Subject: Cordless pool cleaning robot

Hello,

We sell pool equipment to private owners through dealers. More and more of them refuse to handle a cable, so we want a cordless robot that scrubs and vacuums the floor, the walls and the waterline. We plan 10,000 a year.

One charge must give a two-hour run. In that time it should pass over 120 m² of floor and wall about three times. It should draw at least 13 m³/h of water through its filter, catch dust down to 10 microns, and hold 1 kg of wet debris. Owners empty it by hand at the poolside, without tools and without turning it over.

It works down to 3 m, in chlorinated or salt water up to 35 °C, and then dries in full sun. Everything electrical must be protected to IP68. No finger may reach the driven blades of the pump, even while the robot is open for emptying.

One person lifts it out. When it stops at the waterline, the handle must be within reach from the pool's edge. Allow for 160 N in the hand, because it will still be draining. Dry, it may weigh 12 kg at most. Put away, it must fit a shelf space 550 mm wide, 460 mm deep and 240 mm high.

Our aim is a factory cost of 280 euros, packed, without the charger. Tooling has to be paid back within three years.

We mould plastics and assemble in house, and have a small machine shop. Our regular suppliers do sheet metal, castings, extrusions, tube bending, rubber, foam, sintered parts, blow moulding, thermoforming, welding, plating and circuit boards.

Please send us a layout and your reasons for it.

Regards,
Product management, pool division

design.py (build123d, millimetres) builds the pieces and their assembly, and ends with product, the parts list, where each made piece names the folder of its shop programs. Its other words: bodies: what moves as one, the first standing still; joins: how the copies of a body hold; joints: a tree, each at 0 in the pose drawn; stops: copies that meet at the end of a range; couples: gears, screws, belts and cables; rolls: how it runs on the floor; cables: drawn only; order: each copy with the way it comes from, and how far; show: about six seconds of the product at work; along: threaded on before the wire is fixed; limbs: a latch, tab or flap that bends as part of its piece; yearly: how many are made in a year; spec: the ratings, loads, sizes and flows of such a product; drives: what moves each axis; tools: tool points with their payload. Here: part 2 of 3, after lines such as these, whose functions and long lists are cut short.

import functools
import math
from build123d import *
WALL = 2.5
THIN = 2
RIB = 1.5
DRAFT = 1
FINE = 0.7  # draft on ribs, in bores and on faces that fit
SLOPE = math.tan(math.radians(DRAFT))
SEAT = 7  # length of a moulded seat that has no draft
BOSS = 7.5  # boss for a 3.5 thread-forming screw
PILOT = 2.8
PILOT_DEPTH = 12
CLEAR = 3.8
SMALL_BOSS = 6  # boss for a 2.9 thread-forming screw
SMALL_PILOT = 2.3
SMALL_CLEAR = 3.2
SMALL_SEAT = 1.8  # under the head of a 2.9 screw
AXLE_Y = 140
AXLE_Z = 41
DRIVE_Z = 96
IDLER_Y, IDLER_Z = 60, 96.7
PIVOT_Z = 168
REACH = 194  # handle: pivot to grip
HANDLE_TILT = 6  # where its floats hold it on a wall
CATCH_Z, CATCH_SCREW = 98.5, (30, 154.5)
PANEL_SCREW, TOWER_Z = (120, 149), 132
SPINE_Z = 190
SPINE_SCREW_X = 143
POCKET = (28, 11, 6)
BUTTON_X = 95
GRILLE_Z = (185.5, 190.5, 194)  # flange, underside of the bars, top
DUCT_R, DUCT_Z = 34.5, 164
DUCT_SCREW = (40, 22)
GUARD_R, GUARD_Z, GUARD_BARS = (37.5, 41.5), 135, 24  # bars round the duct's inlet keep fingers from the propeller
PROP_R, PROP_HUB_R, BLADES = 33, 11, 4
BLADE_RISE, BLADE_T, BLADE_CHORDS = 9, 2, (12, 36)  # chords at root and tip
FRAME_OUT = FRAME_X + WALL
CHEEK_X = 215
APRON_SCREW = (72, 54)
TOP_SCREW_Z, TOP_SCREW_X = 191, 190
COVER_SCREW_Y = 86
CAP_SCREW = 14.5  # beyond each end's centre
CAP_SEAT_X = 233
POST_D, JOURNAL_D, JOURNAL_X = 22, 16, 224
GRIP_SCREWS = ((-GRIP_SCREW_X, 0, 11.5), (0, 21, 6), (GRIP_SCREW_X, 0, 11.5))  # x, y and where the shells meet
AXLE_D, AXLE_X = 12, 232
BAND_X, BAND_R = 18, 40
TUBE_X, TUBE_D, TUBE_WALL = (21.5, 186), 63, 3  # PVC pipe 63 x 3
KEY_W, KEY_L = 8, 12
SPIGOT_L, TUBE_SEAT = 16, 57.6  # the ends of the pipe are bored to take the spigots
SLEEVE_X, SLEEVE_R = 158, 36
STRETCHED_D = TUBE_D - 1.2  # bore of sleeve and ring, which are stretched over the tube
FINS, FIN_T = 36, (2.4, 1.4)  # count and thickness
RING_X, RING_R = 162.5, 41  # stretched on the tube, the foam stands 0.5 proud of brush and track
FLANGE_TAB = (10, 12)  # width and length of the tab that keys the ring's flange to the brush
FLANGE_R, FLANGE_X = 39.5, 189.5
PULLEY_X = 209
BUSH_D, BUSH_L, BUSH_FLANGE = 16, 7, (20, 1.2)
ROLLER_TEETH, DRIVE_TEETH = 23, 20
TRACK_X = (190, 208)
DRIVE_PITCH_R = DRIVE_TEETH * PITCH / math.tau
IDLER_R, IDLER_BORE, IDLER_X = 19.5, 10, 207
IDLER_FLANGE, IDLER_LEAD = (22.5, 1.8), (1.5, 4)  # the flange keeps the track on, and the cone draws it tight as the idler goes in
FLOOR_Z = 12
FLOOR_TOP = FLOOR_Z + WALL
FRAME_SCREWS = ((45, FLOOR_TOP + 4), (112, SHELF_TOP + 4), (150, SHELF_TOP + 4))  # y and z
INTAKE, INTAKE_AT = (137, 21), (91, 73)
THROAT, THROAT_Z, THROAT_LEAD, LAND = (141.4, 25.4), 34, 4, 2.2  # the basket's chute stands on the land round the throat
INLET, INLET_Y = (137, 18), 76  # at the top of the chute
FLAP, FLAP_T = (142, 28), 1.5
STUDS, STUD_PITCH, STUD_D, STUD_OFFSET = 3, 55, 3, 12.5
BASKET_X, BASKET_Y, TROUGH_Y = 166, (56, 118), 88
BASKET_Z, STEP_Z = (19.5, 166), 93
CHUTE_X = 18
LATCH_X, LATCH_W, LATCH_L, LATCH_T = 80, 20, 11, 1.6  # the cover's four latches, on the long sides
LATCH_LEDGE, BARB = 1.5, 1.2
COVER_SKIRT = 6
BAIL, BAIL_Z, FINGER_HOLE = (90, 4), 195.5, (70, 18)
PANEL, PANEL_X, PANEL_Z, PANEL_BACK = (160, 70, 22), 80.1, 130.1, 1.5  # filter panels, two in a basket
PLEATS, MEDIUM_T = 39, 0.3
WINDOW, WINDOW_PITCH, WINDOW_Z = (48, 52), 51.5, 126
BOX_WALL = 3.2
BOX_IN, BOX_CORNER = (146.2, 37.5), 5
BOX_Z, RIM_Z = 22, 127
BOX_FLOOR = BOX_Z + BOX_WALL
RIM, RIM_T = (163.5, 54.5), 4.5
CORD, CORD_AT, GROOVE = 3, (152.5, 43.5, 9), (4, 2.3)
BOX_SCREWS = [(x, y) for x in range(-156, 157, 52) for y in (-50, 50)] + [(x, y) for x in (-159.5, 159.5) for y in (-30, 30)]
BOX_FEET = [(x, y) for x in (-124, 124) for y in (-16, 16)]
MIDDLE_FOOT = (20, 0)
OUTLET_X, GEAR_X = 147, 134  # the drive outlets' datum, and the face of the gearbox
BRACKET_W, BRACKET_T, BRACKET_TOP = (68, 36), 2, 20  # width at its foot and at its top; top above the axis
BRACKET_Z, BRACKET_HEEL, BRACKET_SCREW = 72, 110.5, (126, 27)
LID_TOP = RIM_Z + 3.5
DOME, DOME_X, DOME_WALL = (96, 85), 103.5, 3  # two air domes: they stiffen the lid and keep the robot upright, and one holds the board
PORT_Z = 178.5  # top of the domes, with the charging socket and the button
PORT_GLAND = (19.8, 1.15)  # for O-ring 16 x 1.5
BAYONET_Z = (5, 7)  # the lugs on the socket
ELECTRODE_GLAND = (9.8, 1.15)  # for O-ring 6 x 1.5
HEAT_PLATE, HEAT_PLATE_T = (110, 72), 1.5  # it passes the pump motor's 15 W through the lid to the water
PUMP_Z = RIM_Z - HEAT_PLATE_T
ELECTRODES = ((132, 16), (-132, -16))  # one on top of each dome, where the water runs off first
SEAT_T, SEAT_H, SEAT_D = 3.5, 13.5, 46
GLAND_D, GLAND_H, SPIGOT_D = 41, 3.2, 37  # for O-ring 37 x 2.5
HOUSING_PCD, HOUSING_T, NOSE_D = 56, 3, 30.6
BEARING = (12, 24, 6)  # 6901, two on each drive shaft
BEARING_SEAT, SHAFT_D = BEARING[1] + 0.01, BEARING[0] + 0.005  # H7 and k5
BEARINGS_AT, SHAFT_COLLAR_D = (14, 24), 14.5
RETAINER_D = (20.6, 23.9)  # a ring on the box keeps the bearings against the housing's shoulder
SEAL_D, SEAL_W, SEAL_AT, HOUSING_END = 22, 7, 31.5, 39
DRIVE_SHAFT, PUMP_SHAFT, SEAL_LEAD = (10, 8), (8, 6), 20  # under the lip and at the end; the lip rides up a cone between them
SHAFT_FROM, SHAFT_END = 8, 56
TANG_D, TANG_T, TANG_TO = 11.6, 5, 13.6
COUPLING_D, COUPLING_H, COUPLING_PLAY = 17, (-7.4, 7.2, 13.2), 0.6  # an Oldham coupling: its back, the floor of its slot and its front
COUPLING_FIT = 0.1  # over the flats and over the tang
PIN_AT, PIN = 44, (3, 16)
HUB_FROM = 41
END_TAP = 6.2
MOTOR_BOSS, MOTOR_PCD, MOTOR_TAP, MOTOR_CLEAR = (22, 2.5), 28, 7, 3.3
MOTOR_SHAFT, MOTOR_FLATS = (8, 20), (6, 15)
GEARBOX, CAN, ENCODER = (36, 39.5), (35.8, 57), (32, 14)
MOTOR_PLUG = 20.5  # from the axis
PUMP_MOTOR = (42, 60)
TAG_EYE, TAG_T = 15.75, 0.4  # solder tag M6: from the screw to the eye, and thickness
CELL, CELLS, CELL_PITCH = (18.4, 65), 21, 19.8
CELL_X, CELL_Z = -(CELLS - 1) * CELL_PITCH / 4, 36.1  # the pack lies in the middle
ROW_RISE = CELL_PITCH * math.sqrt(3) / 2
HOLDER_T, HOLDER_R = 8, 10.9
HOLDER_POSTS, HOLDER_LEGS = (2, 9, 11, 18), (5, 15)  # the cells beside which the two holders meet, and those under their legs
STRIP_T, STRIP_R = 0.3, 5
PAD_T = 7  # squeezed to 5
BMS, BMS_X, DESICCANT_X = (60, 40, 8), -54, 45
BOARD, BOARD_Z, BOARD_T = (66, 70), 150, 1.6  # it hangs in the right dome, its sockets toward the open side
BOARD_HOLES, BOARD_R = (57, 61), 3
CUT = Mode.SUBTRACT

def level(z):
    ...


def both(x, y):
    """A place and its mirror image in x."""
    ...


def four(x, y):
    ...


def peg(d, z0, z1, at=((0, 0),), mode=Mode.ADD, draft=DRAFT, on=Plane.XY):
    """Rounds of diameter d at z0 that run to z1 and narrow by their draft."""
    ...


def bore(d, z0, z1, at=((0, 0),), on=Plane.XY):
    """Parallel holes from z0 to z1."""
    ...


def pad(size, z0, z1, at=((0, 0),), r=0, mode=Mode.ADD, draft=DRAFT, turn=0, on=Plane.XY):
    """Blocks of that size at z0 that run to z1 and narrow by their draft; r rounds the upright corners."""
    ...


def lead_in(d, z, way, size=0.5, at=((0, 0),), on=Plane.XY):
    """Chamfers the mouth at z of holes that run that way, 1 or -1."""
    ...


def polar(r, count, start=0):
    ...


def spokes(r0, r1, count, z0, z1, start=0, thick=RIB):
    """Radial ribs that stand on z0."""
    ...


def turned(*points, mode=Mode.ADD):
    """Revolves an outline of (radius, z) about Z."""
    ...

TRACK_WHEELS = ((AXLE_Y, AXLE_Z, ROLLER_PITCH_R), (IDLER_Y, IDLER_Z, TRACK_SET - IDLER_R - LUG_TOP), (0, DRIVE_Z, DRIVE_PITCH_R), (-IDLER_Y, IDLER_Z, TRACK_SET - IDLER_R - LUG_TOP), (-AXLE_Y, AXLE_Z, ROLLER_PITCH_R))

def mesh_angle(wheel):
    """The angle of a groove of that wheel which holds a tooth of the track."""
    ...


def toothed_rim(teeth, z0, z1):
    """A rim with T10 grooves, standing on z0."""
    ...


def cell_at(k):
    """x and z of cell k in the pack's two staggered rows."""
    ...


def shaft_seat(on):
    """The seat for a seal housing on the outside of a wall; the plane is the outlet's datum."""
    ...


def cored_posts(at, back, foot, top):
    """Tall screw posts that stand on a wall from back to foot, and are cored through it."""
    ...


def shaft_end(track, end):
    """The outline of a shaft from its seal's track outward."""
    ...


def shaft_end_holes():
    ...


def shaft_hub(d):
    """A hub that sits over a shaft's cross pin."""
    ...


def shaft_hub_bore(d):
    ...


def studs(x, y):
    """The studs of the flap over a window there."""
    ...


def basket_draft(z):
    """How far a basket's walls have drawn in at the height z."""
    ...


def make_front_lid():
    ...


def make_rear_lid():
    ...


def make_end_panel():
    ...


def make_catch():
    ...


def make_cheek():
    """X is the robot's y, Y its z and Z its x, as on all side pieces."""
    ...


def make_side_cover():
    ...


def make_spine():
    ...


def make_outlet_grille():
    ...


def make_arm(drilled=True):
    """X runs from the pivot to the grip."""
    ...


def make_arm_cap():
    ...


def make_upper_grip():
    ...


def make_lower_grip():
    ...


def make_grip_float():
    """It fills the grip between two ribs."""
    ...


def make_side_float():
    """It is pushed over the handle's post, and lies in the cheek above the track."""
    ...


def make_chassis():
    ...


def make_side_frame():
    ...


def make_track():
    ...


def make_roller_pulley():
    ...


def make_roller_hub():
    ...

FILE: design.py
def make_roller_bush():
    r, (flange, thick) = AXLE_D / 2 + 0.12, BUSH_FLANGE
    with BuildPart() as bush:
        turned((r + 0.4, -thick), (flange / 2, -thick), (flange / 2, 0), (BUSH_D / 2, 0), (BUSH_D / 2, BUSH_L - 0.5), (BUSH_D / 2 - 0.4, BUSH_L), (r, BUSH_L), (r, 0.4 - thick))
    return bush.part


def make_roller_tube():
    with BuildPart() as tube:
        with BuildSketch(level(TUBE_X[0])):
            Circle(TUBE_D / 2)
            Circle(TUBE_D / 2 - TUBE_WALL, mode=CUT)
        extrude(amount=TUBE_X[1] - TUBE_X[0])
        for z, way in zip(TUBE_X, (1, -1)):
            bore(TUBE_SEAT, z, z + way * (SPIGOT_L + 1))
            lead_in(TUBE_SEAT, z, way)
        with BuildSketch(Plane.YZ.offset(TUBE_D / 2 - 5)):
            with Locations(*[(0, z) for z in TUBE_X]):
                SlotOverall(2 * KEY_L, KEY_W, rotation=90)
        extrude(amount=6, mode=CUT)
    return tube.part


def make_brush_sleeve():
    tip = math.sqrt(AXLE_Z**2 - (FIN_T[1] / 2) ** 2)
    with BuildPart() as sleeve:
        with BuildSketch(level(TUBE_X[0])):
            Circle(SLEEVE_R)
            with PolarLocations(0, FINS):
                Polygon((SLEEVE_R - 0.5, -FIN_T[0] / 2), (tip, -FIN_T[1] / 2), (tip, FIN_T[1] / 2), (SLEEVE_R - 0.5, FIN_T[0] / 2), align=None)
            Circle(STRETCHED_D / 2, mode=CUT)
        extrude(amount=SLEEVE_X - TUBE_X[0])
        pad((10, 4), SLEEVE_X, SLEEVE_X - FLANGE_TAB[1] - 0.5, [(SLEEVE_R + 5, 0)], mode=CUT, draft=0)  # one fin stops short of the flange's tab
    return sleeve.part


def make_ring_flange():
    with BuildPart() as flange:
        peg(2 * FLANGE_R, SLEEVE_X, RING_X - 0.5)
        pad((3, FLANGE_TAB[0]), SLEEVE_X, SLEEVE_X - FLANGE_TAB[1], [(SLEEVE_R + 1.6, 0)], draft=FINE)  # it lies between two fins
        bore(TUBE_D + 0.5, SLEEVE_X, RING_X)
        lead_in(TUBE_D + 0.5, SLEEVE_X, 1)
    return flange.part


def make_climbing_ring():
    with BuildPart() as ring:
        with BuildSketch(level(RING_X - 0.5)):
            Circle(RING_R)
            Circle(STRETCHED_D / 2, mode=CUT)
        extrude(amount=TUBE_X[1] - RING_X + 0.5)
    return ring.part


def make_centre_band():
    with BuildPart() as band:
        for way in (1, -1):
            peg(2 * BAND_R, 0, way * BAND_X)
            peg(2 * (BAND_R - WALL), way * BAND_X, way * RIB / 2, mode=CUT)
            peg(AXLE_D + 5.5, 0, way * BAND_X, draft=FINE)
            peg(AXLE_D + 0.8, way * BAND_X, way * SEAT / 2, mode=CUT)
        bore(AXLE_D + 0.25, -BAND_X, BAND_X)
    return band.part


def make_axle():
    with BuildPart() as axle:
        Cylinder(AXLE_D / 2, 2 * AXLE_X)
        chamfer(axle.edges().filter_by(GeomType.CIRCLE), 0.5)
    return axle.part


def make_drive_pulley():
    """Heights count from the outlet's datum."""
    web, top = FLANGE_X - OUTLET_X, PULLEY_X - OUTLET_X
    with BuildPart() as pulley:
        peg(2 * DRIVE_PITCH_R + 5, HUB_FROM, web + 0.3)
        toothed_rim(DRIVE_TEETH, web + 0.3, top)
        shaft_hub(15)
        pad((PIN[1] + 5.5, PIN[0] + 5), HUB_FROM, PIN_AT + 4, r=3)
        spokes(6, DRIVE_PITCH_R - 4.6, 6, web, SHAFT_END - 1, 30)
        shaft_hub_bore(DRIVE_SHAFT[1])
    return pulley.part


def make_idler():
    inner, middle, flange = TRACK_X[0], (TRACK_X[0] + IDLER_X) / 2, TRACK_X[1] + 0.5
    (rim, thick), (lead, long) = IDLER_FLANGE, IDLER_LEAD
    with BuildPart() as idler:
        turned((0, inner), (IDLER_R - lead, inner), (IDLER_R - 0.1, inner + long), (IDLER_R + 0.1, flange), (rim, flange), (rim, flange + thick), (0, flange + thick))
        for mouth, end in ((inner, inner), (flange + thick, IDLER_X)):
            peg(2 * (IDLER_R - 3), mouth, middle + math.copysign(1, end - middle), mode=CUT)
            peg(IDLER_BORE + 5, middle, end)
        peg(IDLER_BORE + 0.3, inner, IDLER_X, mode=CUT, draft=FINE)
        lead_in(IDLER_BORE + 0.3, inner, 1)
    return idler.part


# ---- Filter


def basket_room(inset):
    """The basket's outside, or with an inset the room in it: a wide top over a narrow trough."""
    (near, far), (foot, top) = BASKET_Y, BASKET_Z
    drop = basket_draft(STEP_Z)
    with BuildPart() as room:
        pad((2 * (BASKET_X - inset), far - near - 2 * inset), top, STEP_Z + inset, [(0, (near + far) / 2)], 5 - inset)
        with BuildPart():
            pad((2 * (BASKET_X - inset), TROUGH_Y + drop - near - 2 * inset + 1), top, foot + inset, [(0, (near + TROUGH_Y + drop + 1) / 2)], 5 - inset)
    return room.part


# The inside of a basket's far wall, on which the filter panels lie; its Z points into the basket
FAR_WALL = Plane((0, BASKET_Y[1] - THIN - basket_draft(PANEL_Z), PANEL_Z), x_dir=(1, 0, 0), z_dir=(0, -1, SLOPE))
LATCHES = tuple(zip(BASKET_Y, (-1, 1)))  # each long wall, and its way out


def panel_front(z):
    """y of the filter panels' open face at the height z."""
    return BASKET_Y[1] - THIN - basket_draft(z) - PANEL[2]


def windows(x, y):
    return [(x + k * WINDOW_PITCH, y) for k in (-1, 0, 1)]


def make_basket():
    """Water rises through the chute and leaves by the far wall; sand settles in the trough beside the chute."""
    foot, top = BASKET_Z
    x, y = INTAKE_AT
    floor = STEP_Z + THIN
    with BuildPart() as basket:
        add(basket_room(0))
        for wall, way in LATCHES:
            pad((LATCH_W + 2, 2 * LATCH_LEDGE), top, top - LATCH_L, both(LATCH_X, wall), draft=FINE)
        with BuildPart(mode=CUT):
            add(basket_room(THIN))
            pad((200, 100), floor, foot - 1, [(CHUTE_X + 100, y)], mode=CUT, draft=-DRAFT)
        pad((2 * BASKET_X - 6, RIB), floor, floor + 3, [(0, panel_front(floor) - 0.2 - RIB / 2)])  # the panels stand behind this sill, between two stops
        pad((3, PANEL[2]), floor, floor + 6, both(PANEL_X + PANEL[0] / 2 + 1.7, panel_front(floor) + PANEL[2] / 2 + 0.5))
        pad([v + 0.6 for v in THROAT], foot, STEP_Z, [(x, y)], 3, CUT, FINE)  # the chute, which slips over the throat
        pad([v + 1.4 for v in THROAT], foot, foot + 1.5, [(x, y)], 3.4, CUT, 20)
        pad(INLET, STEP_Z, floor, [(x, INLET_Y)], 3, CUT, 0)
        bore(STUD_D + 0.1, STEP_Z, floor, studs(x, INLET_Y))
        pad(WINDOW, 0.5, -THIN - 0.5, [spot for middle in both(PANEL_X, WINDOW_Z - PANEL_Z) for spot in windows(*middle)], 3, CUT, 0, on=FAR_WALL)
    return basket.part


def latch_notches():
    """The skirt of a basket's cover stands clear of its latches."""
    with BuildPart() as notches:
        for wall, way in LATCHES:
            pad((LATCH_W + 4, 6), BASKET_Z[1] - COVER_SKIRT, BASKET_Z[1], both(LATCH_X, wall + 2 * way))
    return notches.part


def latch_slits():
    """The room above each latch's barb, through the cover."""
    with BuildPart() as slits:
        for wall, way in LATCHES:
            pad((LATCH_W + 0.4, LATCH_LEDGE), BASKET_Z[1] - LATCH_L - 0.1, BASKET_Z[1] + THIN, both(LATCH_X, wall + way * (LATCH_LEDGE / 2 + 0.1)), draft=-FINE)
    return slits.part


def make_basket_cover():
    """Its skirt holds the basket's walls in, and its latches carry the basket. The shut lid keeps both down by the bail."""
    (near, far), top = BASKET_Y, BASKET_Z[1]
    y, deck, hook = (near + far) / 2, top + THIN, top - LATCH_L - 0.1
    tip, back = LATCH_LEDGE - BARB, LATCH_LEDGE + 0.3 + LATCH_T
    latch = ((tip, top), (tip, hook - 0.6), (back - 1.2, hook - 4), (back - 0.2, hook - 4), (back, top))
    with BuildPart() as cover:
        pad((2 * BASKET_X + 5.2, far - near + 4.2), top - COVER_SKIRT, deck, [(0, y)], 7)
        pad((2 * BASKET_X + 1.6, far - near + 0.6), top - COVER_SKIRT, top, [(0, y)], 5.2, CUT)
        pad((2 * BASKET_X - 20, RIB), top, top - 4, [(0, panel_front(top) - 0.2 - RIB / 2)])  # it keeps the panels against the wall
        add(latch_notches(), mode=CUT)
        for wall, way in LATCHES:
            pad((LATCH_W, 2 * back), top, deck, both(LATCH_X, wall))
            with BuildPart():
                with BuildSketch(Plane.YZ):
                    Polygon(*[(wall + way * out, z) for out, z in latch][::way], align=None)
                extrude(amount=BASKET_X, both=True)
                pad((LATCH_W, 20), top, hook - 4, both(LATCH_X, wall), mode=Mode.INTERSECT, draft=FINE)
        add(latch_slits(), mode=CUT)
        pad(BAIL, deck, BAIL_Z, [(0, y)], 1.5)
        pad(FINGER_HOLE, -y - BAIL[1] / 2, -y + BAIL[1] / 2, [(0, deck + THIN + FINGER_HOLE[1] / 2)], 8, CUT, on=Plane.XZ)
    return cover.part


def make_filter_frame():
    """A tray for the pleat pack; its back lies on the basket's wall, where the flow presses it tight."""
    with BuildPart() as frame:
        pad(PANEL[:2], 0, PANEL[2], r=1, draft=FINE)
        pad([v - 2 * THIN for v in PANEL[:2]], PANEL_BACK, PANEL[2], mode=CUT, draft=-FINE)
        pad((WINDOW[0], PANEL[1] - 10), 0, PANEL_BACK, windows(0, 0), 3, CUT, 0)
    return frame.part


def make_flap():
    """It lies on z = 0 over a window at the origin, and lifts toward +Y; its studs are pulled through the wall below."""
    with BuildPart() as flap:
        pad(FLAP, 0, FLAP_T, [(0, FLAP[1] / 2 - STUD_OFFSET - 3.5)], 3, draft=0)
        peg(STUD_D, 0, -WALL, studs(0, 0), draft=0)
        peg(STUD_D + 1.4, -WALL, -WALL - 1.8, studs(0, 0), draft=30)
    return flap.part


# ---- Motor unit


def box_end(way, x=OUTLET_X):
    """A plane across a drive's axis, at the outlet's datum; its Z points out of the box."""
    return Plane((way * x, 0, DRIVE_Z), x_dir=(0, way, 0), z_dir=(way, 0, 0))


def make_motor_box():
    grow = (RIM_Z - BOX_FLOOR) * SLOPE
    inside = [2 * (v + grow) for v in BOX_IN]
    with BuildPart() as box:
        pad([v + 2 * BOX_WALL for v in inside], RIM_Z, BOX_Z, r=BOX_CORNER + grow + BOX_WALL)
        pad([2 * v for v in RIM], RIM_Z, RIM_Z - RIM_T, r=6)
        pad(inside, RIM_Z, BOX_FLOOR, r=BOX_CORNER + grow, mode=CUT)
        pad((2 * CORD_AT[0] + GROOVE[0], 2 * CORD_AT[1] + GROOVE[0]), RIM_Z, RIM_Z - GROOVE[1], r=CORD_AT[2] + GROOVE[0] / 2, mode=CUT, draft=0)
        with BuildSketch(level(RIM_Z - GROOVE[1])):
            RectangleRounded(2 * CORD_AT[0] - GROOVE[0], 2 * CORD_AT[1] - GROOVE[0], CORD_AT[2] - GROOVE[0] / 2)
            RectangleRounded(*inside, BOX_CORNER + grow, mode=CUT)
        extrude(amount=GROOVE[1])
        peg(BOSS, RIM_Z - 1, RIM_Z - PILOT_DEPTH, BOX_SCREWS)
        bore(PILOT, RIM_Z, RIM_Z - PILOT_DEPTH + 1.4, BOX_SCREWS)
        peg(BOSS + 0.5, BOX_Z, FLOOR_TOP, BOX_FEET)
        peg(BOSS - 1, BOX_FLOOR, BOX_FLOOR + 2.3, BOX_FEET)
        bore(PILOT, FLOOR_TOP, FLOOR_TOP + PILOT_DEPTH - 0.8, BOX_FEET)
        peg(4.5, BOX_Z, FLOOR_TOP, [MIDDLE_FOOT])
        cored_posts(four(*BRACKET_SCREW), BOX_Z, BOX_FLOOR, BRACKET_Z)
        pad((2.8, 2 * BOX_IN[1] + 3.4), BOX_FLOOR, BRACKET_Z, both(HOLDER_R - CELL_X + 1.6, 0), draft=FINE)  # the pack lies between these walls, and the brackets' heels on them
        for end in (box_end(1), box_end(-1)):
            shaft_seat(end)
            peg(RETAINER_D[1], SEAT_T, BEARINGS_AT[0] - 0.15, draft=FINE, on=end)
            peg(RETAINER_D[0], 0, SEAT_H + 1, mode=CUT, draft=-FINE, on=end)
    return box.part


def make_box_lid():
    domes, posts, ports = both(DOME_X, 0), both(SPINE_SCREW_X, 0), both(BUTTON_X, 0)
    board = [(DOME_X + x, y) for x, y in four(BOARD_HOLES[0] / 2, BOARD_HOLES[1] / 2)]
    ceiling, post = PORT_Z - DOME_WALL, SPINE_Z - WALL - POCKET[2]
    with BuildPart() as lid:
        pad([2 * v for v in RIM], RIM_Z, LID_TOP, r=6)
        pad(DOME, LID_TOP, PORT_Z, domes, 8)
        pad([v - 2 * DOME_WALL for v in DOME], RIM_Z, ceiling, domes, 8 - DOME_WALL, CUT)
        pad((2 * DOME_X - DOME[0] - 12, WALL), LID_TOP, LID_TOP + 8, [(0, way * CORD_AT[1]) for way in (1, -1)])  # these ribs keep the lid flat over its seal; water drains past their ends
        shaft_seat(level(PUMP_Z))
        bore(MOTOR_BOSS[0] + 0.2, RIM_Z, LID_TOP)
        bore(MOTOR_CLEAR, RIM_Z, LID_TOP, polar(MOTOR_PCD / 2, 4, 45))
        cored_posts(four(*DUCT_SCREW), RIM_Z, LID_TOP, DUCT_Z)
        peg(BOSS, PORT_Z, post, posts)
        peg(BOSS - 0.5, ceiling, post - PILOT_DEPTH - 2, posts)
        bore(PILOT, post, post - PILOT_DEPTH + 0.5, posts)
        peg(SMALL_BOSS + 0.6, ceiling, BOARD_Z, board, draft=FINE)
        bore(SMALL_PILOT, BOARD_Z, BOARD_Z + 9, board)
        peg(SMALL_PILOT, BOARD_Z + 9, ceiling - 1, board, CUT, FINE)
        for at, d, (gland, deep) in ((ports, 16.2, PORT_GLAND), (ELECTRODES, 6.2, ELECTRODE_GLAND)):
            bore(d, ceiling, PORT_Z, at)
            bore(gland, PORT_Z - deep, PORT_Z, at)
        bore(CLEAR, RIM_Z, LID_TOP, BOX_SCREWS)
    return lid.part


def make_motor_bracket():
    """The gearbox lies against z = 0, and Y is up. Off its two screws, a gear motor draws out of its coupling and lifts from the box."""
    under, heel, t = BRACKET_Z - DRIVE_Z, BRACKET_HEEL - GEAR_X, BRACKET_T
    (wide, narrow), shoulder = BRACKET_W, under + 4 * t
    with BuildPart() as bracket:
        with BuildSketch(Plane.YZ) as section:
            Polygon((BRACKET_TOP, 0), (BRACKET_TOP, t), (under, t), (under, heel), (under + t, heel), (under + t, 0), align=None)
            fillet(section.vertices().sort_by_distance((under, t))[0], 2 * t)
            fillet(section.vertices().sort_by_distance((under + t, 0))[0], t)
        extrude(amount=wide / 2, both=True)
        with BuildSketch():
            Polygon((wide / 2, shoulder), (wide / 2, BRACKET_TOP), (narrow / 2, BRACKET_TOP), align=None)
            mirror(about=Plane.YZ)
            Circle(MOTOR_BOSS[0] / 2 + 0.1)
            with PolarLocations(MOTOR_PCD / 2, 4, 45):
                Circle(MOTOR_CLEAR / 2)
        extrude(amount=t, mode=CUT)
        bore(CLEAR, -under, -under - t, both(BRACKET_SCREW[1], BRACKET_SCREW[0] - GEAR_X), Plane.XZ)
    return bracket.part


def make_coupling():
    """It slides along X on the gearbox shaft's flats, and along Y on the output shaft's tang."""
    back, floor, front = COUPLING_H
    half = (TANG_T + COUPLING_FIT) / 2
    with BuildPart() as coupling:
        peg(COUPLING_D, back, front, draft=0)
        with BuildSketch(level(back)):
            RectangleRounded(MOTOR_SHAFT[0] + 2 * COUPLING_PLAY, MOTOR_FLATS[0] + COUPLING_FIT, 1.2)
        extrude(amount=front - back, mode=CUT)
        with BuildSketch(Plane.XZ):
            Polygon((-half, floor), (half, floor), (half, front - 0.6), (half + 0.6, front), (-half - 0.6, front), (-half, front - 0.6), align=None)
        extrude(amount=COUPLING_D, both=True, mode=CUT)
    return coupling.part


def make_heat_plate():
    with BuildPart() as plate:
        with BuildSketch():
            RectangleRounded(*HEAT_PLATE, 5)
            Circle(MOTOR_BOSS[0] / 2 + 0.1, mode=CUT)
            with PolarLocations(MOTOR_PCD / 2, 4, 45):
                Circle(MOTOR_CLEAR / 2, mode=CUT)
        extrude(amount=HEAT_PLATE_T)
    return plate.part


def make_seal_housing(bored=True):
    """Heights count from the outlet's datum."""
    top, shoulder = SEAT_H + HOUSING_T, BEARINGS_AT[1] + BEARING[2]
    screws = polar(HOUSING_PCD / 2, 4, 45)
    r, seat = SEAL_D / 2 - 0.03, BEARING_SEAT / 2
    wall = [(seat, SEAT_H + 0.5), (seat, shoulder)] if bored else [(seat - 0.2, SEAT_H + 0.7), (seat - 0.4, shoulder)]
    with BuildPart() as housing:
        with BuildSketch(level(SEAT_H)):
            RectangleRounded(49, 49, 4.7)
        extrude(amount=HOUSING_T)
        peg(SPIGOT_D + 0.1, SEAT_H, SEAT_T + 3, draft=FINE)
        peg(SPIGOT_D - 2 * WALL, SEAT_T + 3, SEAT_H, mode=CUT)
        peg(NOSE_D, top, HOUSING_END)
        spokes(seat + 1, 22, 4, top, top + 12)
        turned((0, SEAT_H), (seat + 0.5, SEAT_H), *wall, (r - 0.8, shoulder), (r - 0.8, SEAL_AT), (r, SEAL_AT), (r, HOUSING_END - 0.5), (r + 0.3, HOUSING_END), (0, HOUSING_END), mode=CUT)
        bore(CLEAR, SEAT_H, top, screws)
    return housing.part


def make_output_shaft():
    """Heights count from the outlet's datum. It steps down both ways from its collar, so neither a bearing nor the pin's hole passes over the seal's track or lip."""
    r, tang, collar, track = SHAFT_D / 2, TANG_D / 2, SHAFT_COLLAR_D / 2, DRIVE_SHAFT[0] / 2
    inner, outer = BEARINGS_AT[0] + BEARING[2], BEARINGS_AT[1]
    with BuildPart() as shaft:
        turned((0, SHAFT_FROM), (tang, SHAFT_FROM), (tang, TANG_TO), (r, BEARINGS_AT[0]), (r, inner), (collar, inner), (collar, outer), (r, outer),
               (r, outer + BEARING[2] - 0.4), (r - 0.4, outer + BEARING[2]), (track, outer + BEARING[2]), *shaft_end(*DRIVE_SHAFT))
        pad((TANG_D, TANG_D), SHAFT_FROM, TANG_TO, both((TANG_T + TANG_D) / 2, 0), mode=CUT, draft=0)
        shaft_end_holes()
    return shaft.part


def blade(below=0):
    """One blade along +X, twisted from root to tip; with below, all that lies under its middle surface."""
    middle = (HUB_FROM + SHAFT_END) / 2
    sections = []
    for x, chord in zip((PROP_HUB_R - 4, PROP_R + 1), BLADE_CHORDS):
        ends = ((-chord / 2, middle + BLADE_RISE / 2), (chord / 2, middle - BLADE_RISE / 2))
        with BuildSketch(Plane.YZ.offset(x)) as section:
            if below:
                Polygon(*ends, (chord / 2, below), (-chord / 2, below), align=None)
            else:
                Polygon(*[(y, z + BLADE_T / 2) for y, z in ends], *[(y, z - BLADE_T / 2) for y, z in ends[::-1]], align=None)
        sections.append(section.sketch.face())
    with BuildPart() as one:
        loft(sections, ruled=True)
    return one.part


def make_propeller():
    """Heights count from the motor's face."""
    with BuildPart() as propeller:
        with PolarLocations(0, BLADES):
            add(blade())
        peg(2 * PROP_R, HUB_FROM, SHAFT_END, mode=Mode.INTERSECT, draft=0)
        with BuildPart():  # under each blade the hub draws the other way
            with PolarLocations(0, BLADES):
                add(blade(below=HUB_FROM - 1))
            peg(2 * PROP_HUB_R + 0.2, HUB_FROM, SHAFT_END, mode=Mode.INTERSECT, draft=-DRAFT)
        shaft_hub(2 * PROP_HUB_R)
        with BuildPart(mode=CUT):  # cored from above, round the bore
            peg(2 * PROP_HUB_R - 4.6, SHAFT_END + 0.2, PIN_AT + 4)
            peg(PUMP_SHAFT[1] + 6, PIN_AT, SHAFT_END + 1, mode=CUT)
        shaft_hub_bore(PUMP_SHAFT[1])
        pad((8, 2.6), HUB_FROM, PIN_AT + 1.5, [(0, y) for y in (-7, 7)], 1.2, CUT)
    return propeller.part


def make_pump_duct():
    top, screws = SPINE_Z - WALL, four(*DUCT_SCREW)
    with BuildPart() as duct:
        with BuildSketch(level(DUCT_Z)):
            Circle(GUARD_R[1])
            for x, y in screws:
                with Locations((x * 0.9, y * 0.9)):
                    SlotCenterToCenter(0.2 * math.hypot(x, y), 10, rotation=math.degrees(math.atan2(y, x)))
        extrude(amount=WALL)
        turned((0, DUCT_Z), (DUCT_R + WALL + 0.4, DUCT_Z), (DUCT_R + WALL, GRILLE_Z[0]), (0, GRILLE_Z[0]))
        turned((0, DUCT_Z), (DUCT_R + 2.6, DUCT_Z), (DUCT_R + 1.1, DUCT_Z + 1), (DUCT_R + 0.3, DUCT_Z + 3), (DUCT_R, top), (0, top), mode=CUT)
        bore(CLEAR, DUCT_Z, DUCT_Z + WALL, screws)
        for k, spot in enumerate(polar(sum(GUARD_R) / 2 - 0.1, GUARD_BARS)):
            if min(math.dist(spot, post) for post in screws) > BOSS:  # the posts stand in for the others
                pad((GUARD_R[1] - GUARD_R[0], 2.2), DUCT_Z, GUARD_Z, [spot], draft=FINE, turn=360 * k / GUARD_BARS)
    return duct.part


def make_cell_holder():
    """X is the robot's x and Y its z. Two holders lie post to post between the strips; the box lid's heat plate keeps the pack down by their legs."""
    cells = [cell_at(k) for k in range(CELLS)]
    between = [(x1, (z0 + z1 + z2) / 3) for (_, z0), (x1, z1), (_, z2) in zip(cells, cells[1:], cells[2:])]
    top = PUMP_Z - 0.4
    with BuildPart() as holder:
        peg(2 * HOLDER_R, 0, HOLDER_T, cells, draft=FINE)
        for x, z in map(cell_at, HOLDER_LEGS):
            pad((3.5, top - z), 0, HOLDER_T, [(x, (top + z) / 2)], draft=FINE)
        peg(4, 0, HOLDER_T, between, draft=0)
        peg(CELL[0] + 0.2, HOLDER_T, 0, cells, CUT, -FINE)
        peg(3.8, HOLDER_T, CELL[1] / 2, [between[k - 1] for k in HOLDER_POSTS], draft=FINE)
    return holder.part


def strip_outline(cells):
    """The corners of a strip over that many cells, the first at the origin."""
    spots = [(k * CELL_PITCH / 2, ROW_RISE * (k % 2)) for k in range(cells)]
    return [spots[0], spots[2], spots[1]] if cells == 3 else [spots[0], spots[-2], spots[-1], spots[1]]


def strip(cells):
    with BuildPart() as plate:
        with BuildSketch():
            Polygon(*strip_outline(cells), align=None)
            offset(amount=STRIP_R)
        extrude(amount=STRIP_T)
    return plate.part


def make_link_strip():
    return strip(6)


def make_end_strip():
    return strip(3)


def make_battery_pad():
    with BuildPart() as foam:
        with BuildSketch():
            RectangleRounded(160, 18, 3)
        extrude(amount=PAD_T)
    return foam.part


def make_control_board():
    with BuildPart() as board:
        with BuildSketch():
            RectangleRounded(*BOARD, BOARD_R)
            with GridLocations(*BOARD_HOLES, 2, 2):
                Circle(SMALL_CLEAR / 2, mode=CUT)
        extrude(amount=BOARD_T)
    return board.part


# ---- Bought parts


def pan_screw(d, length, head, high, point):
    with BuildPart() as screw:
        tip = (0.1 * d, -length), (d / 2, point - length)
        turned((0, -length), *(tip if point > d / 2 else ((d / 2 - point, -length), tip[1])), (d / 2, 0), (head / 2, 0), (head / 2, 0.55 * high), (0.33 * head, high), (0, high))
        for turn in (0, 90):
            pad((0.55 * head, 0.13 * head), high, 0.45 * high, mode=CUT, draft=0, turn=turn)
    return screw.part


def make_tapping_screw(d, length):
    return pan_screw(d, length, 1.9 * d, 0.83 * d, 0.8 * d)


def make_machine_screw(d, length):
    """ISO 7045."""
    return pan_screw(d, length, *{3: (5.6, 2.4, 0.36), 4: (8, 3.1, 0.48), 6: (12, 4.6, 0.6)}[d])


def make_ring(inside, outside, high):
    """A washer or a bearing's ring."""
    with BuildPart() as ring:
        peg(outside, 0, high, draft=0)
        bore(inside, 0, high)
    return ring.part


def make_nut(d, flats, high, top=None):
    with BuildPart() as nut:
        with BuildSketch(level(high if top is None else top)):
            RegularPolygon(flats / 2, 6, major_radius=False)
            Circle(d / 2, mode=CUT)
        extrude(amount=-high)
    return nut.part


def make_lock_nut():
    """ISO 7040 M6."""
    with BuildPart() as nut:
        add(make_nut(6, 10, 5.2))
        turned((3, 5.2), (4.7, 5.2), (4.7, 6.3), (4, 7), (3, 7))
    return nut.part


def make_solder_tag():
    with BuildPart() as tag:
        with BuildSketch():
            Circle(5.25)
            with Locations((TAG_EYE / 2, 0)):
                SlotCenterToCenter(TAG_EYE, 4.5)
            Circle(3.2, mode=CUT)
            with Locations((TAG_EYE, 0)):
                Circle(1, mode=CUT)
        extrude(amount=TAG_T)
    return tag.part


def make_cross_pin():
    with BuildPart() as pin:
        peg(PIN[0], 0, PIN[1], draft=0)
        chamfer(pin.edges().filter_by(GeomType.CIRCLE), 0.3)
    return pin.part


def make_o_ring(inside, cord):
    with BuildPart() as ring:
        Torus((inside + cord) / 2, cord / 2)
    return ring.part


def make_box_seal():
    """An O-ring as it lies in the rim's groove."""
    with BuildPart() as seal:
        with BuildSketch(mode=Mode.PRIVATE) as groove:
            RectangleRounded(2 * CORD_AT[0], 2 * CORD_AT[1], CORD_AT[2])
        path = groove.wire()
        with BuildSketch(Plane(path @ 0, z_dir=path % 0)):
            Circle(CORD / 2)
        sweep(path=path)
    return seal.part


def make_shaft_seal(d):
    r, h, w = d / 2, (SEAL_D - d) / 2, SEAL_W
    ring = [(0.93, 0), (1, 0.1), (1, 0.9), (0.93, 1), (0.76, 1), (0.72, 0.95), (0.72, 0.28)]
    lip = [(0.3, 0.28), (0.25, 0.42), (0.3, 0.56), (0.3, 0.76), (0.36, 0.8), (0.36, 0.88), (0.3, 0.95), (0.23, 0.95), (0, 0.72), (0.205, 0.28), (0.22, 0)]
    with BuildPart() as seal:
        with BuildSketch(Plane.XZ):
            Polygon(*[(r + a * h, b * w) for a, b in ring], *[(r + a * w, b * w) for a, b in lip], align=None)
            with Locations((r + 0.34 * w, 0.66 * w)):
                Circle(0.07 * w)  # garter spring
        revolve(axis=Axis.Z)
    return seal.part


def motor_face():
    """Centring boss, tapped holes and shaft hole, alike on all three motors."""
    peg(MOTOR_BOSS[0], 0, MOTOR_BOSS[1], draft=0)
    bore(3, 0, -MOTOR_TAP, polar(MOTOR_PCD / 2, 4, 45))
    bore(MOTOR_SHAFT[0] + 0.2, MOTOR_BOSS[1], -MOTOR_TAP)


def make_gearbox():
    with BuildPart() as gearbox:
        peg(GEARBOX[0], 0, -GEARBOX[1], draft=0)
        chamfer(gearbox.edges().filter_by(GeomType.CIRCLE), 0.4)
        motor_face()
    return gearbox.part

def make_drive_motor():
    end = -GEARBOX[1] - CAN[1]
    with BuildPart() as motor:
        peg(CAN[0], -GEARBOX[1], end, draft=0)
        fillet(motor.edges().group_by(Axis.Z)[0], 1)
        peg(ENCODER[0], end, end - ENCODER[1], draft=0)
        pad((15, 5), 1 - ENCODER[0] / 2, -MOTOR_PLUG, [(0, end - ENCODER[1] / 2)], draft=0, on=Plane.YZ)  # six-way plug
        pad((13, 3.6), -MOTOR_PLUG, 3.5 - MOTOR_PLUG, [(0, end - ENCODER[1] / 2)], mode=CUT, draft=0, on=Plane.YZ)
    return motor.part


def make_gearbox_shaft():
    (d, long), (flats, cut) = MOTOR_SHAFT, MOTOR_FLATS
    with BuildPart() as shaft:
        peg(d, -MOTOR_TAP, long, draft=0)
        chamfer(shaft.edges().group_by(Axis.Z)[-1], 0.4)
        pad((d, d), long - cut, long, [(0, way * (flats + d) / 2) for way in (1, -1)], mode=CUT, draft=0)
    return shaft.part


def make_pump_shaft():
    """The motor's own shaft carries the propeller."""
    with BuildPart() as shaft:
        turned((0, -MOTOR_TAP), (PUMP_SHAFT[0] / 2, -MOTOR_TAP), *shaft_end(*PUMP_SHAFT))
        shaft_end_holes()
    return shaft.part


def make_pump_motor():
    with BuildPart() as motor:
        peg(PUMP_MOTOR[0], 0, -PUMP_MOTOR[1], draft=0)
        chamfer(motor.edges().filter_by(GeomType.CIRCLE), 0.8)
        motor_face()
        pad((16, 6), 2 - PUMP_MOTOR[1], 9 - PUMP_MOTOR[1], [(0, -PUMP_MOTOR[0] / 2)], draft=0)  # lead outlet
    return motor.part


def make_pleat_pack():
    """The folds run along Y."""
    long, high = [v - 2 * THIN for v in PANEL[:2]]
    low, top, step, t = PANEL_BACK, PANEL[2] - 0.5, long / PLEATS, MEDIUM_T
    folds = [step * (k + 0.5) - long / 2 for k in range(PLEATS)]
    front = [spot for x in folds for spot in ((x - step / 2 + t, top), (x, low + 2 * t), (x + step / 2 - t, top))]
    back = [spot for x in folds for spot in ((x - t, low), (x + t, low), (x + step / 2, top - 2 * t))]
    with BuildPart() as pack:
        with BuildSketch(Plane.XZ):
            Polygon((-long / 2, top), (-long / 2, top - 2 * t), *back, (long / 2, top), *front[::-1], align=None)
        extrude(amount=high / 2, both=True)
    return pack.part


def make_cell():
    with BuildPart() as cell:
        turned((0, 0), (8.8, 0), (CELL[0] / 2, 0.5), (CELL[0] / 2, 63.3), (8.8, 63.8), (3.3, 63.8), (3.3, CELL[1]), (0, CELL[1]))
    return cell.part


def make_protection_module():
    with BuildPart() as module:
        pad(BMS[:2], 0, 3, r=2, draft=0)
        pad((BMS[0] - 20, BMS[1] - 4), 3, BMS[2], draft=0)  # heat spreader over the switches
        pad((6, 22), 3, BMS[2], [(BMS[0] / 2 - 5, 0)], draft=0)  # balance socket
    return module.part


def make_desiccant():
    with BuildPart() as bag:
        pad((30, 40), 0, 8, r=4, draft=0)
        fillet(bag.edges().group_by(Axis.Z)[-1], 3)
    return bag.part


def make_button_body():
    with BuildPart() as body:
        turned((0, -18), (7, -18), (7, -12), (8, -12), (8, 0), (11, 0), (11, 1.2), (10.2, 2), (6.1, 2), (6.1, -3.1), (0, -3.1))
    return body.part


def make_button():
    with BuildPart() as button:
        peg(12, -0.5, 2.3, draft=0)
        fillet(button.edges().sort_by(Axis.Z)[-1], 0.25)
    return button.part


def make_charging_socket():
    with BuildPart() as socket:
        turned((0, -18), (6.5, -18), (6.5, -12), (8, -12), (8, 0), (10.5, 0), (10.5, 2.5), (8, 2.5), (8, 9), (5.5, 9), (5.5, 1), (0, 1))
        peg(1.5, 1, 7.5, both(2.5, 0), draft=0)
        peg(2, -18, -23, both(2.5, 0), draft=0)
        pad((1.5, 3), *BAYONET_Z, both(8.5, 0), draft=0)  # lugs
    return socket.part


def make_socket_cap():
    """A quarter turn of its wing brings the socket's lugs from the groove to the two notches."""
    with BuildPart() as cap:
        turned((8, 2.5), (10.5, 2.5), (10.5, 10), (9.5, 11), (0, 11), (0, 9), (8, 9))
        pad((18, 3.6), 11, 19, r=1.5)
        bore(19, BAYONET_Z[0], BAYONET_Z[1] + 0.2)
        pad((3.4, 18.7), 2.5, BAYONET_Z[0], mode=CUT, draft=0)
    return cap.part


def facing(x, y, z, way):
    """A place whose Z points that way."""
    return Plane((x, y, z), z_dir=way).location


SIDES = (Plane.YZ.location, Rot(0, 0, 180) * Plane.YZ.location)  # right, left
ENDS = (Location(), Rot(0, 0, 180))  # front, rear
DOWN = Rot(180, 0, 0)
HANDLE = Pos(0, 0, PIVOT_Z) * Rot(HANDLE_TILT, 0, 0)
ARMS = (HANDLE * Plane.YZ.location, HANDLE * Rot(0, 180, 0) * Plane.YZ.location)
GRIP = HANDLE * Pos(0, REACH, 0)
# Roller halves: front right, rear right, rear left, front left
ROLLERS = [side * Pos(TRACK_WHEELS[k][0], AXLE_Z) * Rot(0, 0, mesh_angle(k) + turn * 360 / ROLLER_TEETH) for side in SIDES for k, turn in ((0, 5), (4, -5))]
IDLERS = [side * Pos(y, IDLER_Z) for side in SIDES for y in (IDLER_Y, -IDLER_Y)]
# Outlets and their shafts: right drive, left drive, pump
FACES = [box_end(1).location, box_end(-1).location, Pos(0, 0, PUMP_Z)]
SHAFTS = [FACES[0] * Rot(0, 0, mesh_angle(2)), FACES[1] * Rot(0, 0, mesh_angle(2)), FACES[2]]
GEARS = [box_end(way, GEAR_X).location for way in (1, -1)]
BOARD_AT = Pos(DOME_X, 0, BOARD_Z) * DOWN
PACK_TOP = CELL_Z + ROW_RISE + CELL[0] / 2
BUTTON, SOCKET = Pos(BUTTON_X, 0, PORT_Z), Pos(-BUTTON_X, 0, PORT_Z)
TAGS = [end * Pos(*ELECTRODES[0], PORT_Z - DOME_WALL - TAG_T) * Rot(0, 0, 180) for end in ENDS]


def on_cells(k, way):
    """The place of a strip that begins at cell k, on the pack's front (1) or rear (-1)."""
    x, z = cell_at(k)
    if k % 2:
        return Plane((x, way * CELL[1] / 2 - STRIP_T * (way < 0), z), x_dir=(1, 0, 0), z_dir=(0, 1, 0)).location
    return Plane((x, way * CELL[1] / 2 + STRIP_T * (way > 0), z), x_dir=(1, 0, 0), z_dir=(0, -1, 0)).location


if __name__ == "__main__":
    screw, small_screw, pivot_screw = make_tapping_screw(3.5, 13), make_tapping_screw(2.9, 9.5), make_tapping_screw(4.2, 13)
    motor_screw, shaft_screw, electrode = make_machine_screw(3, 8), make_machine_screw(4, 6), make_machine_screw(6, 12)
    washer, pivot_washer = make_ring(4.3, 12, 1), make_ring(5.3, 20, 1.2)
    inner_ring, outer_ring = make_ring(BEARING[0], 15.8, BEARING[2]), make_ring(16.2, BEARING[1], BEARING[2])
    side_frame, cheek, side_cover, end_panel, catch, side_float = make_side_frame(), make_cheek(), make_side_cover(), make_end_panel(), make_catch(), make_side_float()
    arm, arm_cap, grip_float = make_arm(), make_arm_cap(), make_grip_float()
    track, drive_pulley, idler, axle, band = make_track(), make_drive_pulley(), make_idler(), make_axle(), make_centre_band()
    roller_pulley, hub, bush, tube, sleeve = make_roller_pulley(), make_roller_hub(), make_roller_bush(), make_roller_tube(), make_brush_sleeve()
    ring_flange, climbing_ring = make_ring_flange(), make_climbing_ring()
    basket, basket_cover, filter_frame, pleat_pack, flap = make_basket(), make_basket_cover(), make_filter_frame(), make_pleat_pack(), make_flap()
    gearbox, drive_motor, gearbox_shaft, bracket, coupling = make_gearbox(), make_drive_motor(), make_gearbox_shaft(), make_motor_bracket(), make_coupling()
    output_shaft, seal_housing, shaft_seal, o_ring, cross_pin = make_output_shaft(), make_seal_housing(), make_shaft_seal(DRIVE_SHAFT[0]), make_o_ring(37, 2.5), make_cross_pin()
    cell, holder, link_strip, end_strip, battery_pad = make_cell(), make_cell_holder(), make_link_strip(), make_end_strip(), make_battery_pad()
    lock_nut, panel_nut, tag, electrode_seal, port_seal = make_lock_nut(), make_nut(16.08, 18, 3, -2), make_solder_tag(), make_o_ring(6, 1.5), make_o_ring(16, 1.5)
    assembly = Compound(children=[
        make_chassis(),  # Chassis-1
        *[side * side_frame for side in SIDES],  # Side frame
        *[side * cheek for side in SIDES],  # Cheek
        *[side * side_cover for side in SIDES],  # Side cover
        *[end * end_panel for end in ENDS],  # End panel
        *[end * catch for end in ENDS],  # Catch
        ENDS[0] * make_front_lid(),  # Front lid-1
        ENDS[1] * make_rear_lid(),  # Rear lid-1
        make_spine(),  # Spine-1
        make_outlet_grille(),  # Outlet grille-1
        *[side * side_float for side in SIDES],  # Side float
        *[place * arm for place in ARMS],  # Arm
        *[place * arm_cap for place in ARMS],  # Arm cap
        GRIP * make_upper_grip(),  # Upper grip-1
        GRIP * Rot(0, 180, 0) * make_lower_grip(),  # Lower grip-1
        *[GRIP * Rot(0, turn, 0) * grip_float for turn in (0, 180)],  # Grip float
        *[side * track for side in SIDES],  # Track
        *[place * drive_pulley for place in SHAFTS[:2]],  # Drive pulley
        *[place * idler for place in IDLERS],  # Idler
        *[SIDES[0] * Pos(y, AXLE_Z) * axle for y in (AXLE_Y, -AXLE_Y)],  # Axle
        *[SIDES[0] * Pos(y, AXLE_Z) * band for y in (AXLE_Y, -AXLE_Y)],  # Centre band
        *[place * roller_pulley for place in ROLLERS],  # Roller pulley
        *[place * hub for place in ROLLERS],  # Roller hub
        *[place * tube for place in ROLLERS],  # Roller tube
        *[place * sleeve for place in ROLLERS],  # Brush sleeve
        *[place * ring_flange for place in ROLLERS],  # Ring flange
        *[place * climbing_ring for place in ROLLERS],  # Climbing ring
        *[place * end * bush for place in ROLLERS for end in (Pos(0, 0, TUBE_X[0] - THIN), Pos(0, 0, PULLEY_X) * DOWN)],  # Roller bush
        *[end * basket for end in ENDS],  # Basket
        *[end * basket_cover for end in ENDS],  # Basket cover
        *[end * FAR_WALL.location * Pos(x, y) * filter_frame for end in ENDS for x, y in both(PANEL_X, 0)],  # Filter frame
        *[end * FAR_WALL.location * Pos(x, y) * pleat_pack for end in ENDS for x, y in both(PANEL_X, 0)],  # Pleat pack
        *[end * Pos(INTAKE_AT[0], INLET_Y, STEP_Z + THIN) * flap for end in ENDS],  # Flap
        *[end * Pos(-INTAKE_AT[0], INTAKE_AT[1], FLOOR_Z) * Rot(0, 180, 0) * flap for end in ENDS],  # Flap
        make_motor_box(),  # Motor box-1
        make_box_lid(),  # Box lid-1
        Pos(0, 0, RIM_Z - GROOVE[1] + CORD / 2) * make_box_seal(),  # Box seal-1
        *[face * gearbox for face in GEARS],  # Gearbox
        *[face * drive_motor for face in GEARS],  # Drive motor
        *[place * Pos(0, 0, GEAR_X - OUTLET_X) * gearbox_shaft for place in SHAFTS[:2]],  # Gearbox shaft
        *[face * bracket for face in GEARS],  # Motor bracket
        *[place * coupling for place in SHAFTS[:2]],  # Coupling
        FACES[2] * make_heat_plate(),  # Heat plate-1
        FACES[2] * make_pump_motor(),  # Pump motor-1
        SHAFTS[2] * make_pump_shaft(),  # Pump motor shaft-1
        *[place * output_shaft for place in SHAFTS[:2]],  # Output shaft
        *[place * Pos(-PIN[1] / 2, 0, PIN_AT) * Rot(0, 90, 0) * cross_pin for place in SHAFTS],  # Cross pin
        *[face * seal_housing for face in FACES],  # Seal housing
        *[face * Pos(0, 0, SEAT_H - GLAND_H + 1.25) * o_ring for face in FACES],  # Housing seal
        *[face * Pos(0, 0, SEAL_AT) * shaft_seal for face in FACES[:2]],  # Shaft seal
        FACES[2] * Pos(0, 0, SEAL_AT) * make_shaft_seal(PUMP_SHAFT[0]),  # Pump seal-1
        *[face * Pos(0, 0, z) * inner_ring for face in FACES[:2] for z in BEARINGS_AT],  # Bearing inner ring
        *[face * Pos(0, 0, z) * outer_ring for face in FACES[:2] for z in BEARINGS_AT],  # Bearing outer ring
        SHAFTS[2] * make_propeller(),  # Propeller-1
        make_pump_duct(),  # Pump duct-1
        *[facing(cell_at(k)[0], (-1) ** (k // 3) * -CELL[1] / 2, cell_at(k)[1], (0, (-1) ** (k // 3), 0)) * cell for k in range(CELLS)],  # Cell
        *[end * Plane.XZ.offset(-CELL[1] / 2).location * holder for end in ENDS[::-1]],  # Cell holder
        *[on_cells(3 * k, (-1) ** k) * link_strip for k in range(6)],  # Link strip
        *[on_cells(k, way) * end_strip for k, way in ((0, -1), (CELLS - 3, 1))],  # End strip
        *[Plane.XZ.offset(y).location * Pos(0, CELL_Z + ROW_RISE / 2) * battery_pad for y in (CELL[1] / 2 + STRIP_T, -CELL[1] / 2 - STRIP_T - PAD_T)],  # Battery pad
        Pos(BMS_X, 0, PACK_TOP) * make_protection_module(),  # Protection module-1
        Pos(DESICCANT_X, 0, PACK_TOP) * make_desiccant(),  # Desiccant-1
        BOARD_AT * make_control_board(),  # Control board-1
        BUTTON * make_button_body(),  # Button body-1
        BUTTON * make_button(),  # Button-1
        BUTTON * Pos(0, 0, -1) * panel_nut,  # Button nut-1
        SOCKET * make_charging_socket(),  # Charging socket-1
        SOCKET * Pos(0, 0, -1) * panel_nut,  # Socket nut-1
        SOCKET * make_socket_cap(),  # Socket cap-1
        BUTTON * Pos(0, 0, -PORT_GLAND[1] / 2) * port_seal,  # Button seal-1
        SOCKET * Pos(0, 0, -PORT_GLAND[1] / 2) * port_seal,  # Socket seal-1
        *[Pos(x, y, PORT_Z) * electrode for x, y in ELECTRODES],  # Electrode
        *[Pos(x, y, PORT_Z - ELECTRODE_GLAND[1] / 2) * electrode_seal for x, y in ELECTRODES],  # Electrode seal
        *[place * tag for place in TAGS],  # Solder tag
        *[place * DOWN * lock_nut for place in TAGS],  # Electrode nut
        *[face * Pos(x, y, z) * motor_screw for face, z in zip([*GEARS, FACES[2]], (BRACKET_T, BRACKET_T, SEAT_T)) for x, y in polar(MOTOR_PCD / 2, 4, 45)],  # Motor screw
        *[end * Pos(BRACKET_SCREW[0], way * BRACKET_SCREW[1], BRACKET_Z + BRACKET_T) * screw for end in ENDS for way in (1, -1)],  # Bracket screw
        *[face * Pos(x, y, SEAT_H + HOUSING_T) * screw for face in FACES for x, y in polar(HOUSING_PCD / 2, 4, 45)],  # Housing screw
        *[face * Pos(0, 0, SHAFT_END + 0.2) * washer for face in FACES],  # Washer
        *[face * Pos(0, 0, SHAFT_END + 1.2) * shaft_screw for face in FACES],  # Shaft screw
        *[place * Pos(0, 0, IDLER_X + 0.3) * washer for place in IDLERS],  # Washer
        *[place * Pos(0, 0, IDLER_X + 1.3) * screw for place in IDLERS],  # Idler screw
        *[Pos(x, y, LID_TOP) * screw for x, y in BOX_SCREWS],  # Box screw
        *[Pos(x, y, FLOOR_Z) * DOWN * screw for x, y in BOX_FEET],  # Foot screw
        *[BOARD_AT * Pos(x, y, BOARD_T) * small_screw for x, y in four(BOARD_HOLES[0] / 2, BOARD_HOLES[1] / 2)],  # Board screw
        *[Pos(x, y, DUCT_Z + WALL) * screw for x, y in four(*DUCT_SCREW)],  # Duct screw
        *[Pos(x, y, SPINE_Z - POCKET[2]) * screw for x, y in both(SPINE_SCREW_X, 0)],  # Spine screw
        *[end * Pos(x, y, TOWER_Z - WALL) * DOWN * screw for end in ENDS for x, y in both(*PANEL_SCREW)],  # Panel screw
        *[end * Pos(x, y, CATCH_Z + 3) * screw for end in ENDS for x, y in both(*CATCH_SCREW)],  # Catch screw
        *[side * Pos(*spot, FRAME_OUT) * screw for side in SIDES for y, z in FRAME_SCREWS for spot in both(y, z)],  # Frame screw
        *[side * Pos(y, z, CHEEK_X) * screw for side in SIDES for y, z in both(*APRON_SCREW)],  # Cheek screw
        *[side * Pos(0, TOP_SCREW_Z, TOP_SCREW_X + SMALL_SEAT) * small_screw for side in SIDES],  # Top screw
        *[side * Pos(y, z, CHEEK_X) * screw for side in SIDES for y, z in both(COVER_SCREW_Y, AXLE_Z)],  # Cover screw
        *[side * Pos(0, PIVOT_Z, JOURNAL_X) * pivot_washer for side in SIDES],  # Pivot washer
        *[side * Pos(0, PIVOT_Z, JOURNAL_X + 1.2) * pivot_screw for side in SIDES],  # Pivot screw
        *[place * Pos(x, 0, CAP_SEAT_X + SMALL_SEAT) * small_screw for place in ARMS for x in (-CAP_SCREW, REACH + CAP_SCREW)],  # Cap screw
        *[GRIP * Pos(x, y, meet + WALL) * screw for x, y, meet in GRIP_SCREWS],  # Grip screw
    ])

BLUE, GREY, PALE, BLACK = "#2b9fe0 plastic", "#96989c plastic", "#e4e2d8 plastic", "#1c1c1e plastic"


def made(folder, material, finish):
    return {"folder": folder, "material": material, "finish": finish}


def stainless(name):
    return {"bought": name, "material": "stainless steel 316", "finish": "stainless steel"}


def copies(piece, *numbers):
    return [f"{piece}-{n}" for n in numbers]


def first(piece, count, start=1):
    return copies(piece, *range(start, start + count))


def put(names, way, travel):
    return {"put": [names] if isinstance(names, str) else names, "from": list(way), "travel": travel}


def world(place, x=0, y=0, z=0):
    return [round(v, 2) for v in (place * Pos(x, y, z)).position]


def z_of(place, way=1):
    return [round(way * v, 4) for v in Plane(place).z_dir]


GEAR_MOTOR = "planetary gear motor 36 mm, 24 V, 60 rpm, 3 N m, encoder, 8 mm shaft with two flats"
PUMP = "brushless DC pump motor 42 x 60, 24 V, 60 W, 3000 rpm, 0.19 N m, with long hard-chromed stainless shaft"
PUSH_BUTTON = "submersible push button 16 mm, momentary, IP68 to 10 m, 10 N to press, 3 A, with leads"
CHARGE_PORT = "charging socket M16, 2 pins, 5 A, IP68, with bayonet cap"
MOTOR_THREADS = [{"male": False, "d": 3, "pitch": 0.5, "from": [x, y, 0], "to": [x, y, -MOTOR_TAP]} for x, y in polar(MOTOR_PCD / 2, 4, 45)]
NUT_THREAD = [{"male": False, "d": 16, "pitch": 1, "from": [0, 0, -2], "to": [0, 0, -5]}]
PORT_THREAD = [{"male": True, "d": 16, "pitch": 1, "from": [0, 0, 0], "to": [0, 0, -12]}]
END_THREAD = [{"male": False, "d": 4, "pitch": 0.7, "from": [0, 0, SHAFT_END], "to": [0, 0, SHAFT_END - END_TAP]}]
X, Y, Z = (1, 0, 0), (0, 1, 0), (0, 0, 1)
BELOW = (0, 0, -1)
OUT = ((1, 0, 0), (-1, 0, 0), Z)  # the ways of the three shafts
DRIVEN = ("right drive", "left drive", "propeller")
HALVES = ("front right roller", "rear right roller", "rear left roller", "front left roller")
IDLER_NAMES = ("front right idler", "rear right idler", "rear left idler", "front left idler")

pieces = {
    "Chassis": made("chassis", "ABS", PALE),
    "Side frame": made("side_frame", "ABS", BLUE),
    "Cheek": made("cheek", "ASA", BLUE),
    "Side cover": made("side_cover", "ASA", GREY),
    "End panel": made("end_panel", "ASA", BLUE),
    "Catch": made("catch", "acetal (POM)", BLUE),
    "Front lid": made("front_lid", "ASA", BLUE),
    "Rear lid": made("rear_lid", "ASA", BLUE),
    "Spine": made("spine", "ASA", BLUE),
    "Outlet grille": made("outlet_grille", "ASA", BLUE),
    "Side float": made("side_float", "foam", "white foam"),
    "Arm": made("arm", "ASA", BLUE),
    "Arm cap": made("arm_cap", "ASA", BLUE),
    "Upper grip": made("upper_grip", "ASA", GREY),
    "Lower grip": made("lower_grip", "ASA", GREY),
    "Grip float": made("grip_float", "foam", "white foam"),
    "Track": made("track", "TPU", "#c4ac52 rubber"),  # 50 Shore D
    "Drive pulley": made("drive_pulley", "acetal (POM)", PALE),
    "Idler": made("idler", "acetal (POM)", PALE),
    "Axle": made("axle", "stainless steel 316", "stainless steel"),
    "Centre band": made("centre_band", "acetal (POM)", "#38393b plastic"),
    "Roller pulley": made("roller_pulley", "acetal (POM)", PALE),
    "Roller hub": made("roller_hub", "acetal (POM)", BLACK),
    "Roller tube": made("roller_tube", "PVC", "grey plastic"),
    "Brush sleeve": made("brush_sleeve", "TPE", "#151515 rubber"),
    "Ring flange": made("ring_flange", "acetal (POM)", PALE),
    "Climbing ring": made("climbing_ring", "foam", "#151515 foam"),
    "Roller bush": made("roller_bush", "acetal (POM)", PALE),
    "Basket": made("basket", "PP", "#70757a plastic"),
    "Basket cover": made("basket_cover", "PP", "#70757a plastic"),
    "Filter frame": made("filter_frame", "ABS", "#70757a plastic"),
    "Flap": made("flap", "silicone", "#d8dcdc rubber"),
    "Motor box": made("motor_box", "PP-GF30", BLACK),
    "Box lid": made("box_lid", "PP-GF30", BLACK),
    "Motor bracket": made("motor_bracket", "galvanised steel DX51D", "zinc steel"),
    "Coupling": made("coupling", "sintered steel", "steel"),
    "Output shaft": made("output_shaft", "stainless steel 316", "stainless steel") | {"threads": END_THREAD},
    "Seal housing": made("seal_housing", "PBT-GF30", BLACK),
    "Propeller": made("propeller", "PA6-GF30", PALE),
    "Pump duct": made("pump_duct", "ABS", BLUE),
    "Heat plate": made("heat_plate", "aluminium 5052-H32", "aluminium"),
    "Cell holder": made("cell_holder", "PC-ABS V0", BLACK),
    "Link strip": made("link_strip", "steel DC01", "steel"),  # both strips are cut from coil that comes nickel plated
    "End strip": made("end_strip", "steel DC01", "steel"),
    "Battery pad": made("battery_pad", "foam", "black foam"),
    "Control board": made("control_board", "FR4", "green"),
    "Gearbox": {"bought": GEAR_MOTOR, "material": "steel and zinc", "finish": "steel", "grams": 181.7, "threads": MOTOR_THREADS},
    "Drive motor": {"bought": GEAR_MOTOR, "material": "zinc steel", "finish": "grey zinc steel", "grams": 227},
    "Gearbox shaft": {"bought": GEAR_MOTOR, "material": "steel C45", "finish": "steel", "grams": 11},
    "Pump motor": {"bought": PUMP, "material": "zinc steel", "finish": "blackened steel", "grams": 430, "threads": MOTOR_THREADS},
    "Pump motor shaft": {"bought": PUMP, "material": "stainless steel 316", "finish": "stainless steel", "grams": 21, "threads": END_THREAD},
    "Pleat pack": {"bought": "pleated polyester filter pack 156 x 66 x 20, 5 micron, 0.1 m2", "material": "PET", "finish": "white plastic", "grams": 14},
    "Box seal": {"bought": "O-ring 242 x 3, NBR", "material": "rubber NBR", "finish": "black rubber", "grams": 6.5},
    "Housing seal": {"bought": "ORING 37x2.5", "material": "rubber NBR"},
    # Both lip seals have a stainless garter spring, since it faces the water
    "Shaft seal": {"bought": "rotary shaft seal 10 x 22 x 7, type AS, nbr", "material": "rubber", "finish": "black rubber", "grams": 4.7},
    "Pump seal": {"bought": "rotary shaft seal 8 x 22 x 7, type A, nbr", "material": "rubber", "finish": "black rubber", "grams": 5.1},
    "Bearing inner ring": {"bought": "BEARING 6901"},
    "Bearing outer ring": {"bought": "BEARING 6901"},
    "Cell": {"bought": "lithium-ion cell 18650, 3.6 V, 3.5 Ah", "material": "steel DC01", "finish": "#3f9a6a paint", "grams": 49},  # the strips are spot welded to its nickel-plated steel can
    "Protection module": {"bought": "lithium-ion protection and balancing module 7S 20 A with thermistor on a lead, cut-out at 60 C", "material": "FR4", "finish": "green", "grams": 28},
    "Desiccant": {"bought": "silica gel sachet 10 g", "material": "card", "finish": "#c9a676 card", "grams": 10},
    "Button body": {"bought": PUSH_BUTTON, "material": "stainless steel 316", "finish": "stainless steel", "grams": 13.7, "threads": PORT_THREAD},
    "Button": {"bought": PUSH_BUTTON, "material": "stainless steel 316", "finish": "stainless steel", "grams": 2.3},
    "Button nut": {"bought": PUSH_BUTTON, "material": "nickel brass", "finish": "nickel", "grams": 2.4, "threads": NUT_THREAD},
    "Charging socket": {"bought": CHARGE_PORT, "material": "PA6", "finish": BLACK, "grams": 8, "threads": PORT_THREAD},
    "Socket nut": {"bought": CHARGE_PORT, "material": "nickel brass", "finish": "nickel", "grams": 2.4, "threads": NUT_THREAD},
    "Socket cap": {"bought": CHARGE_PORT, "material": "PA6", "finish": BLACK, "grams": 2.5},
    "Button seal": {"bought": "ORING 16x1.5", "material": "rubber EPDM"},
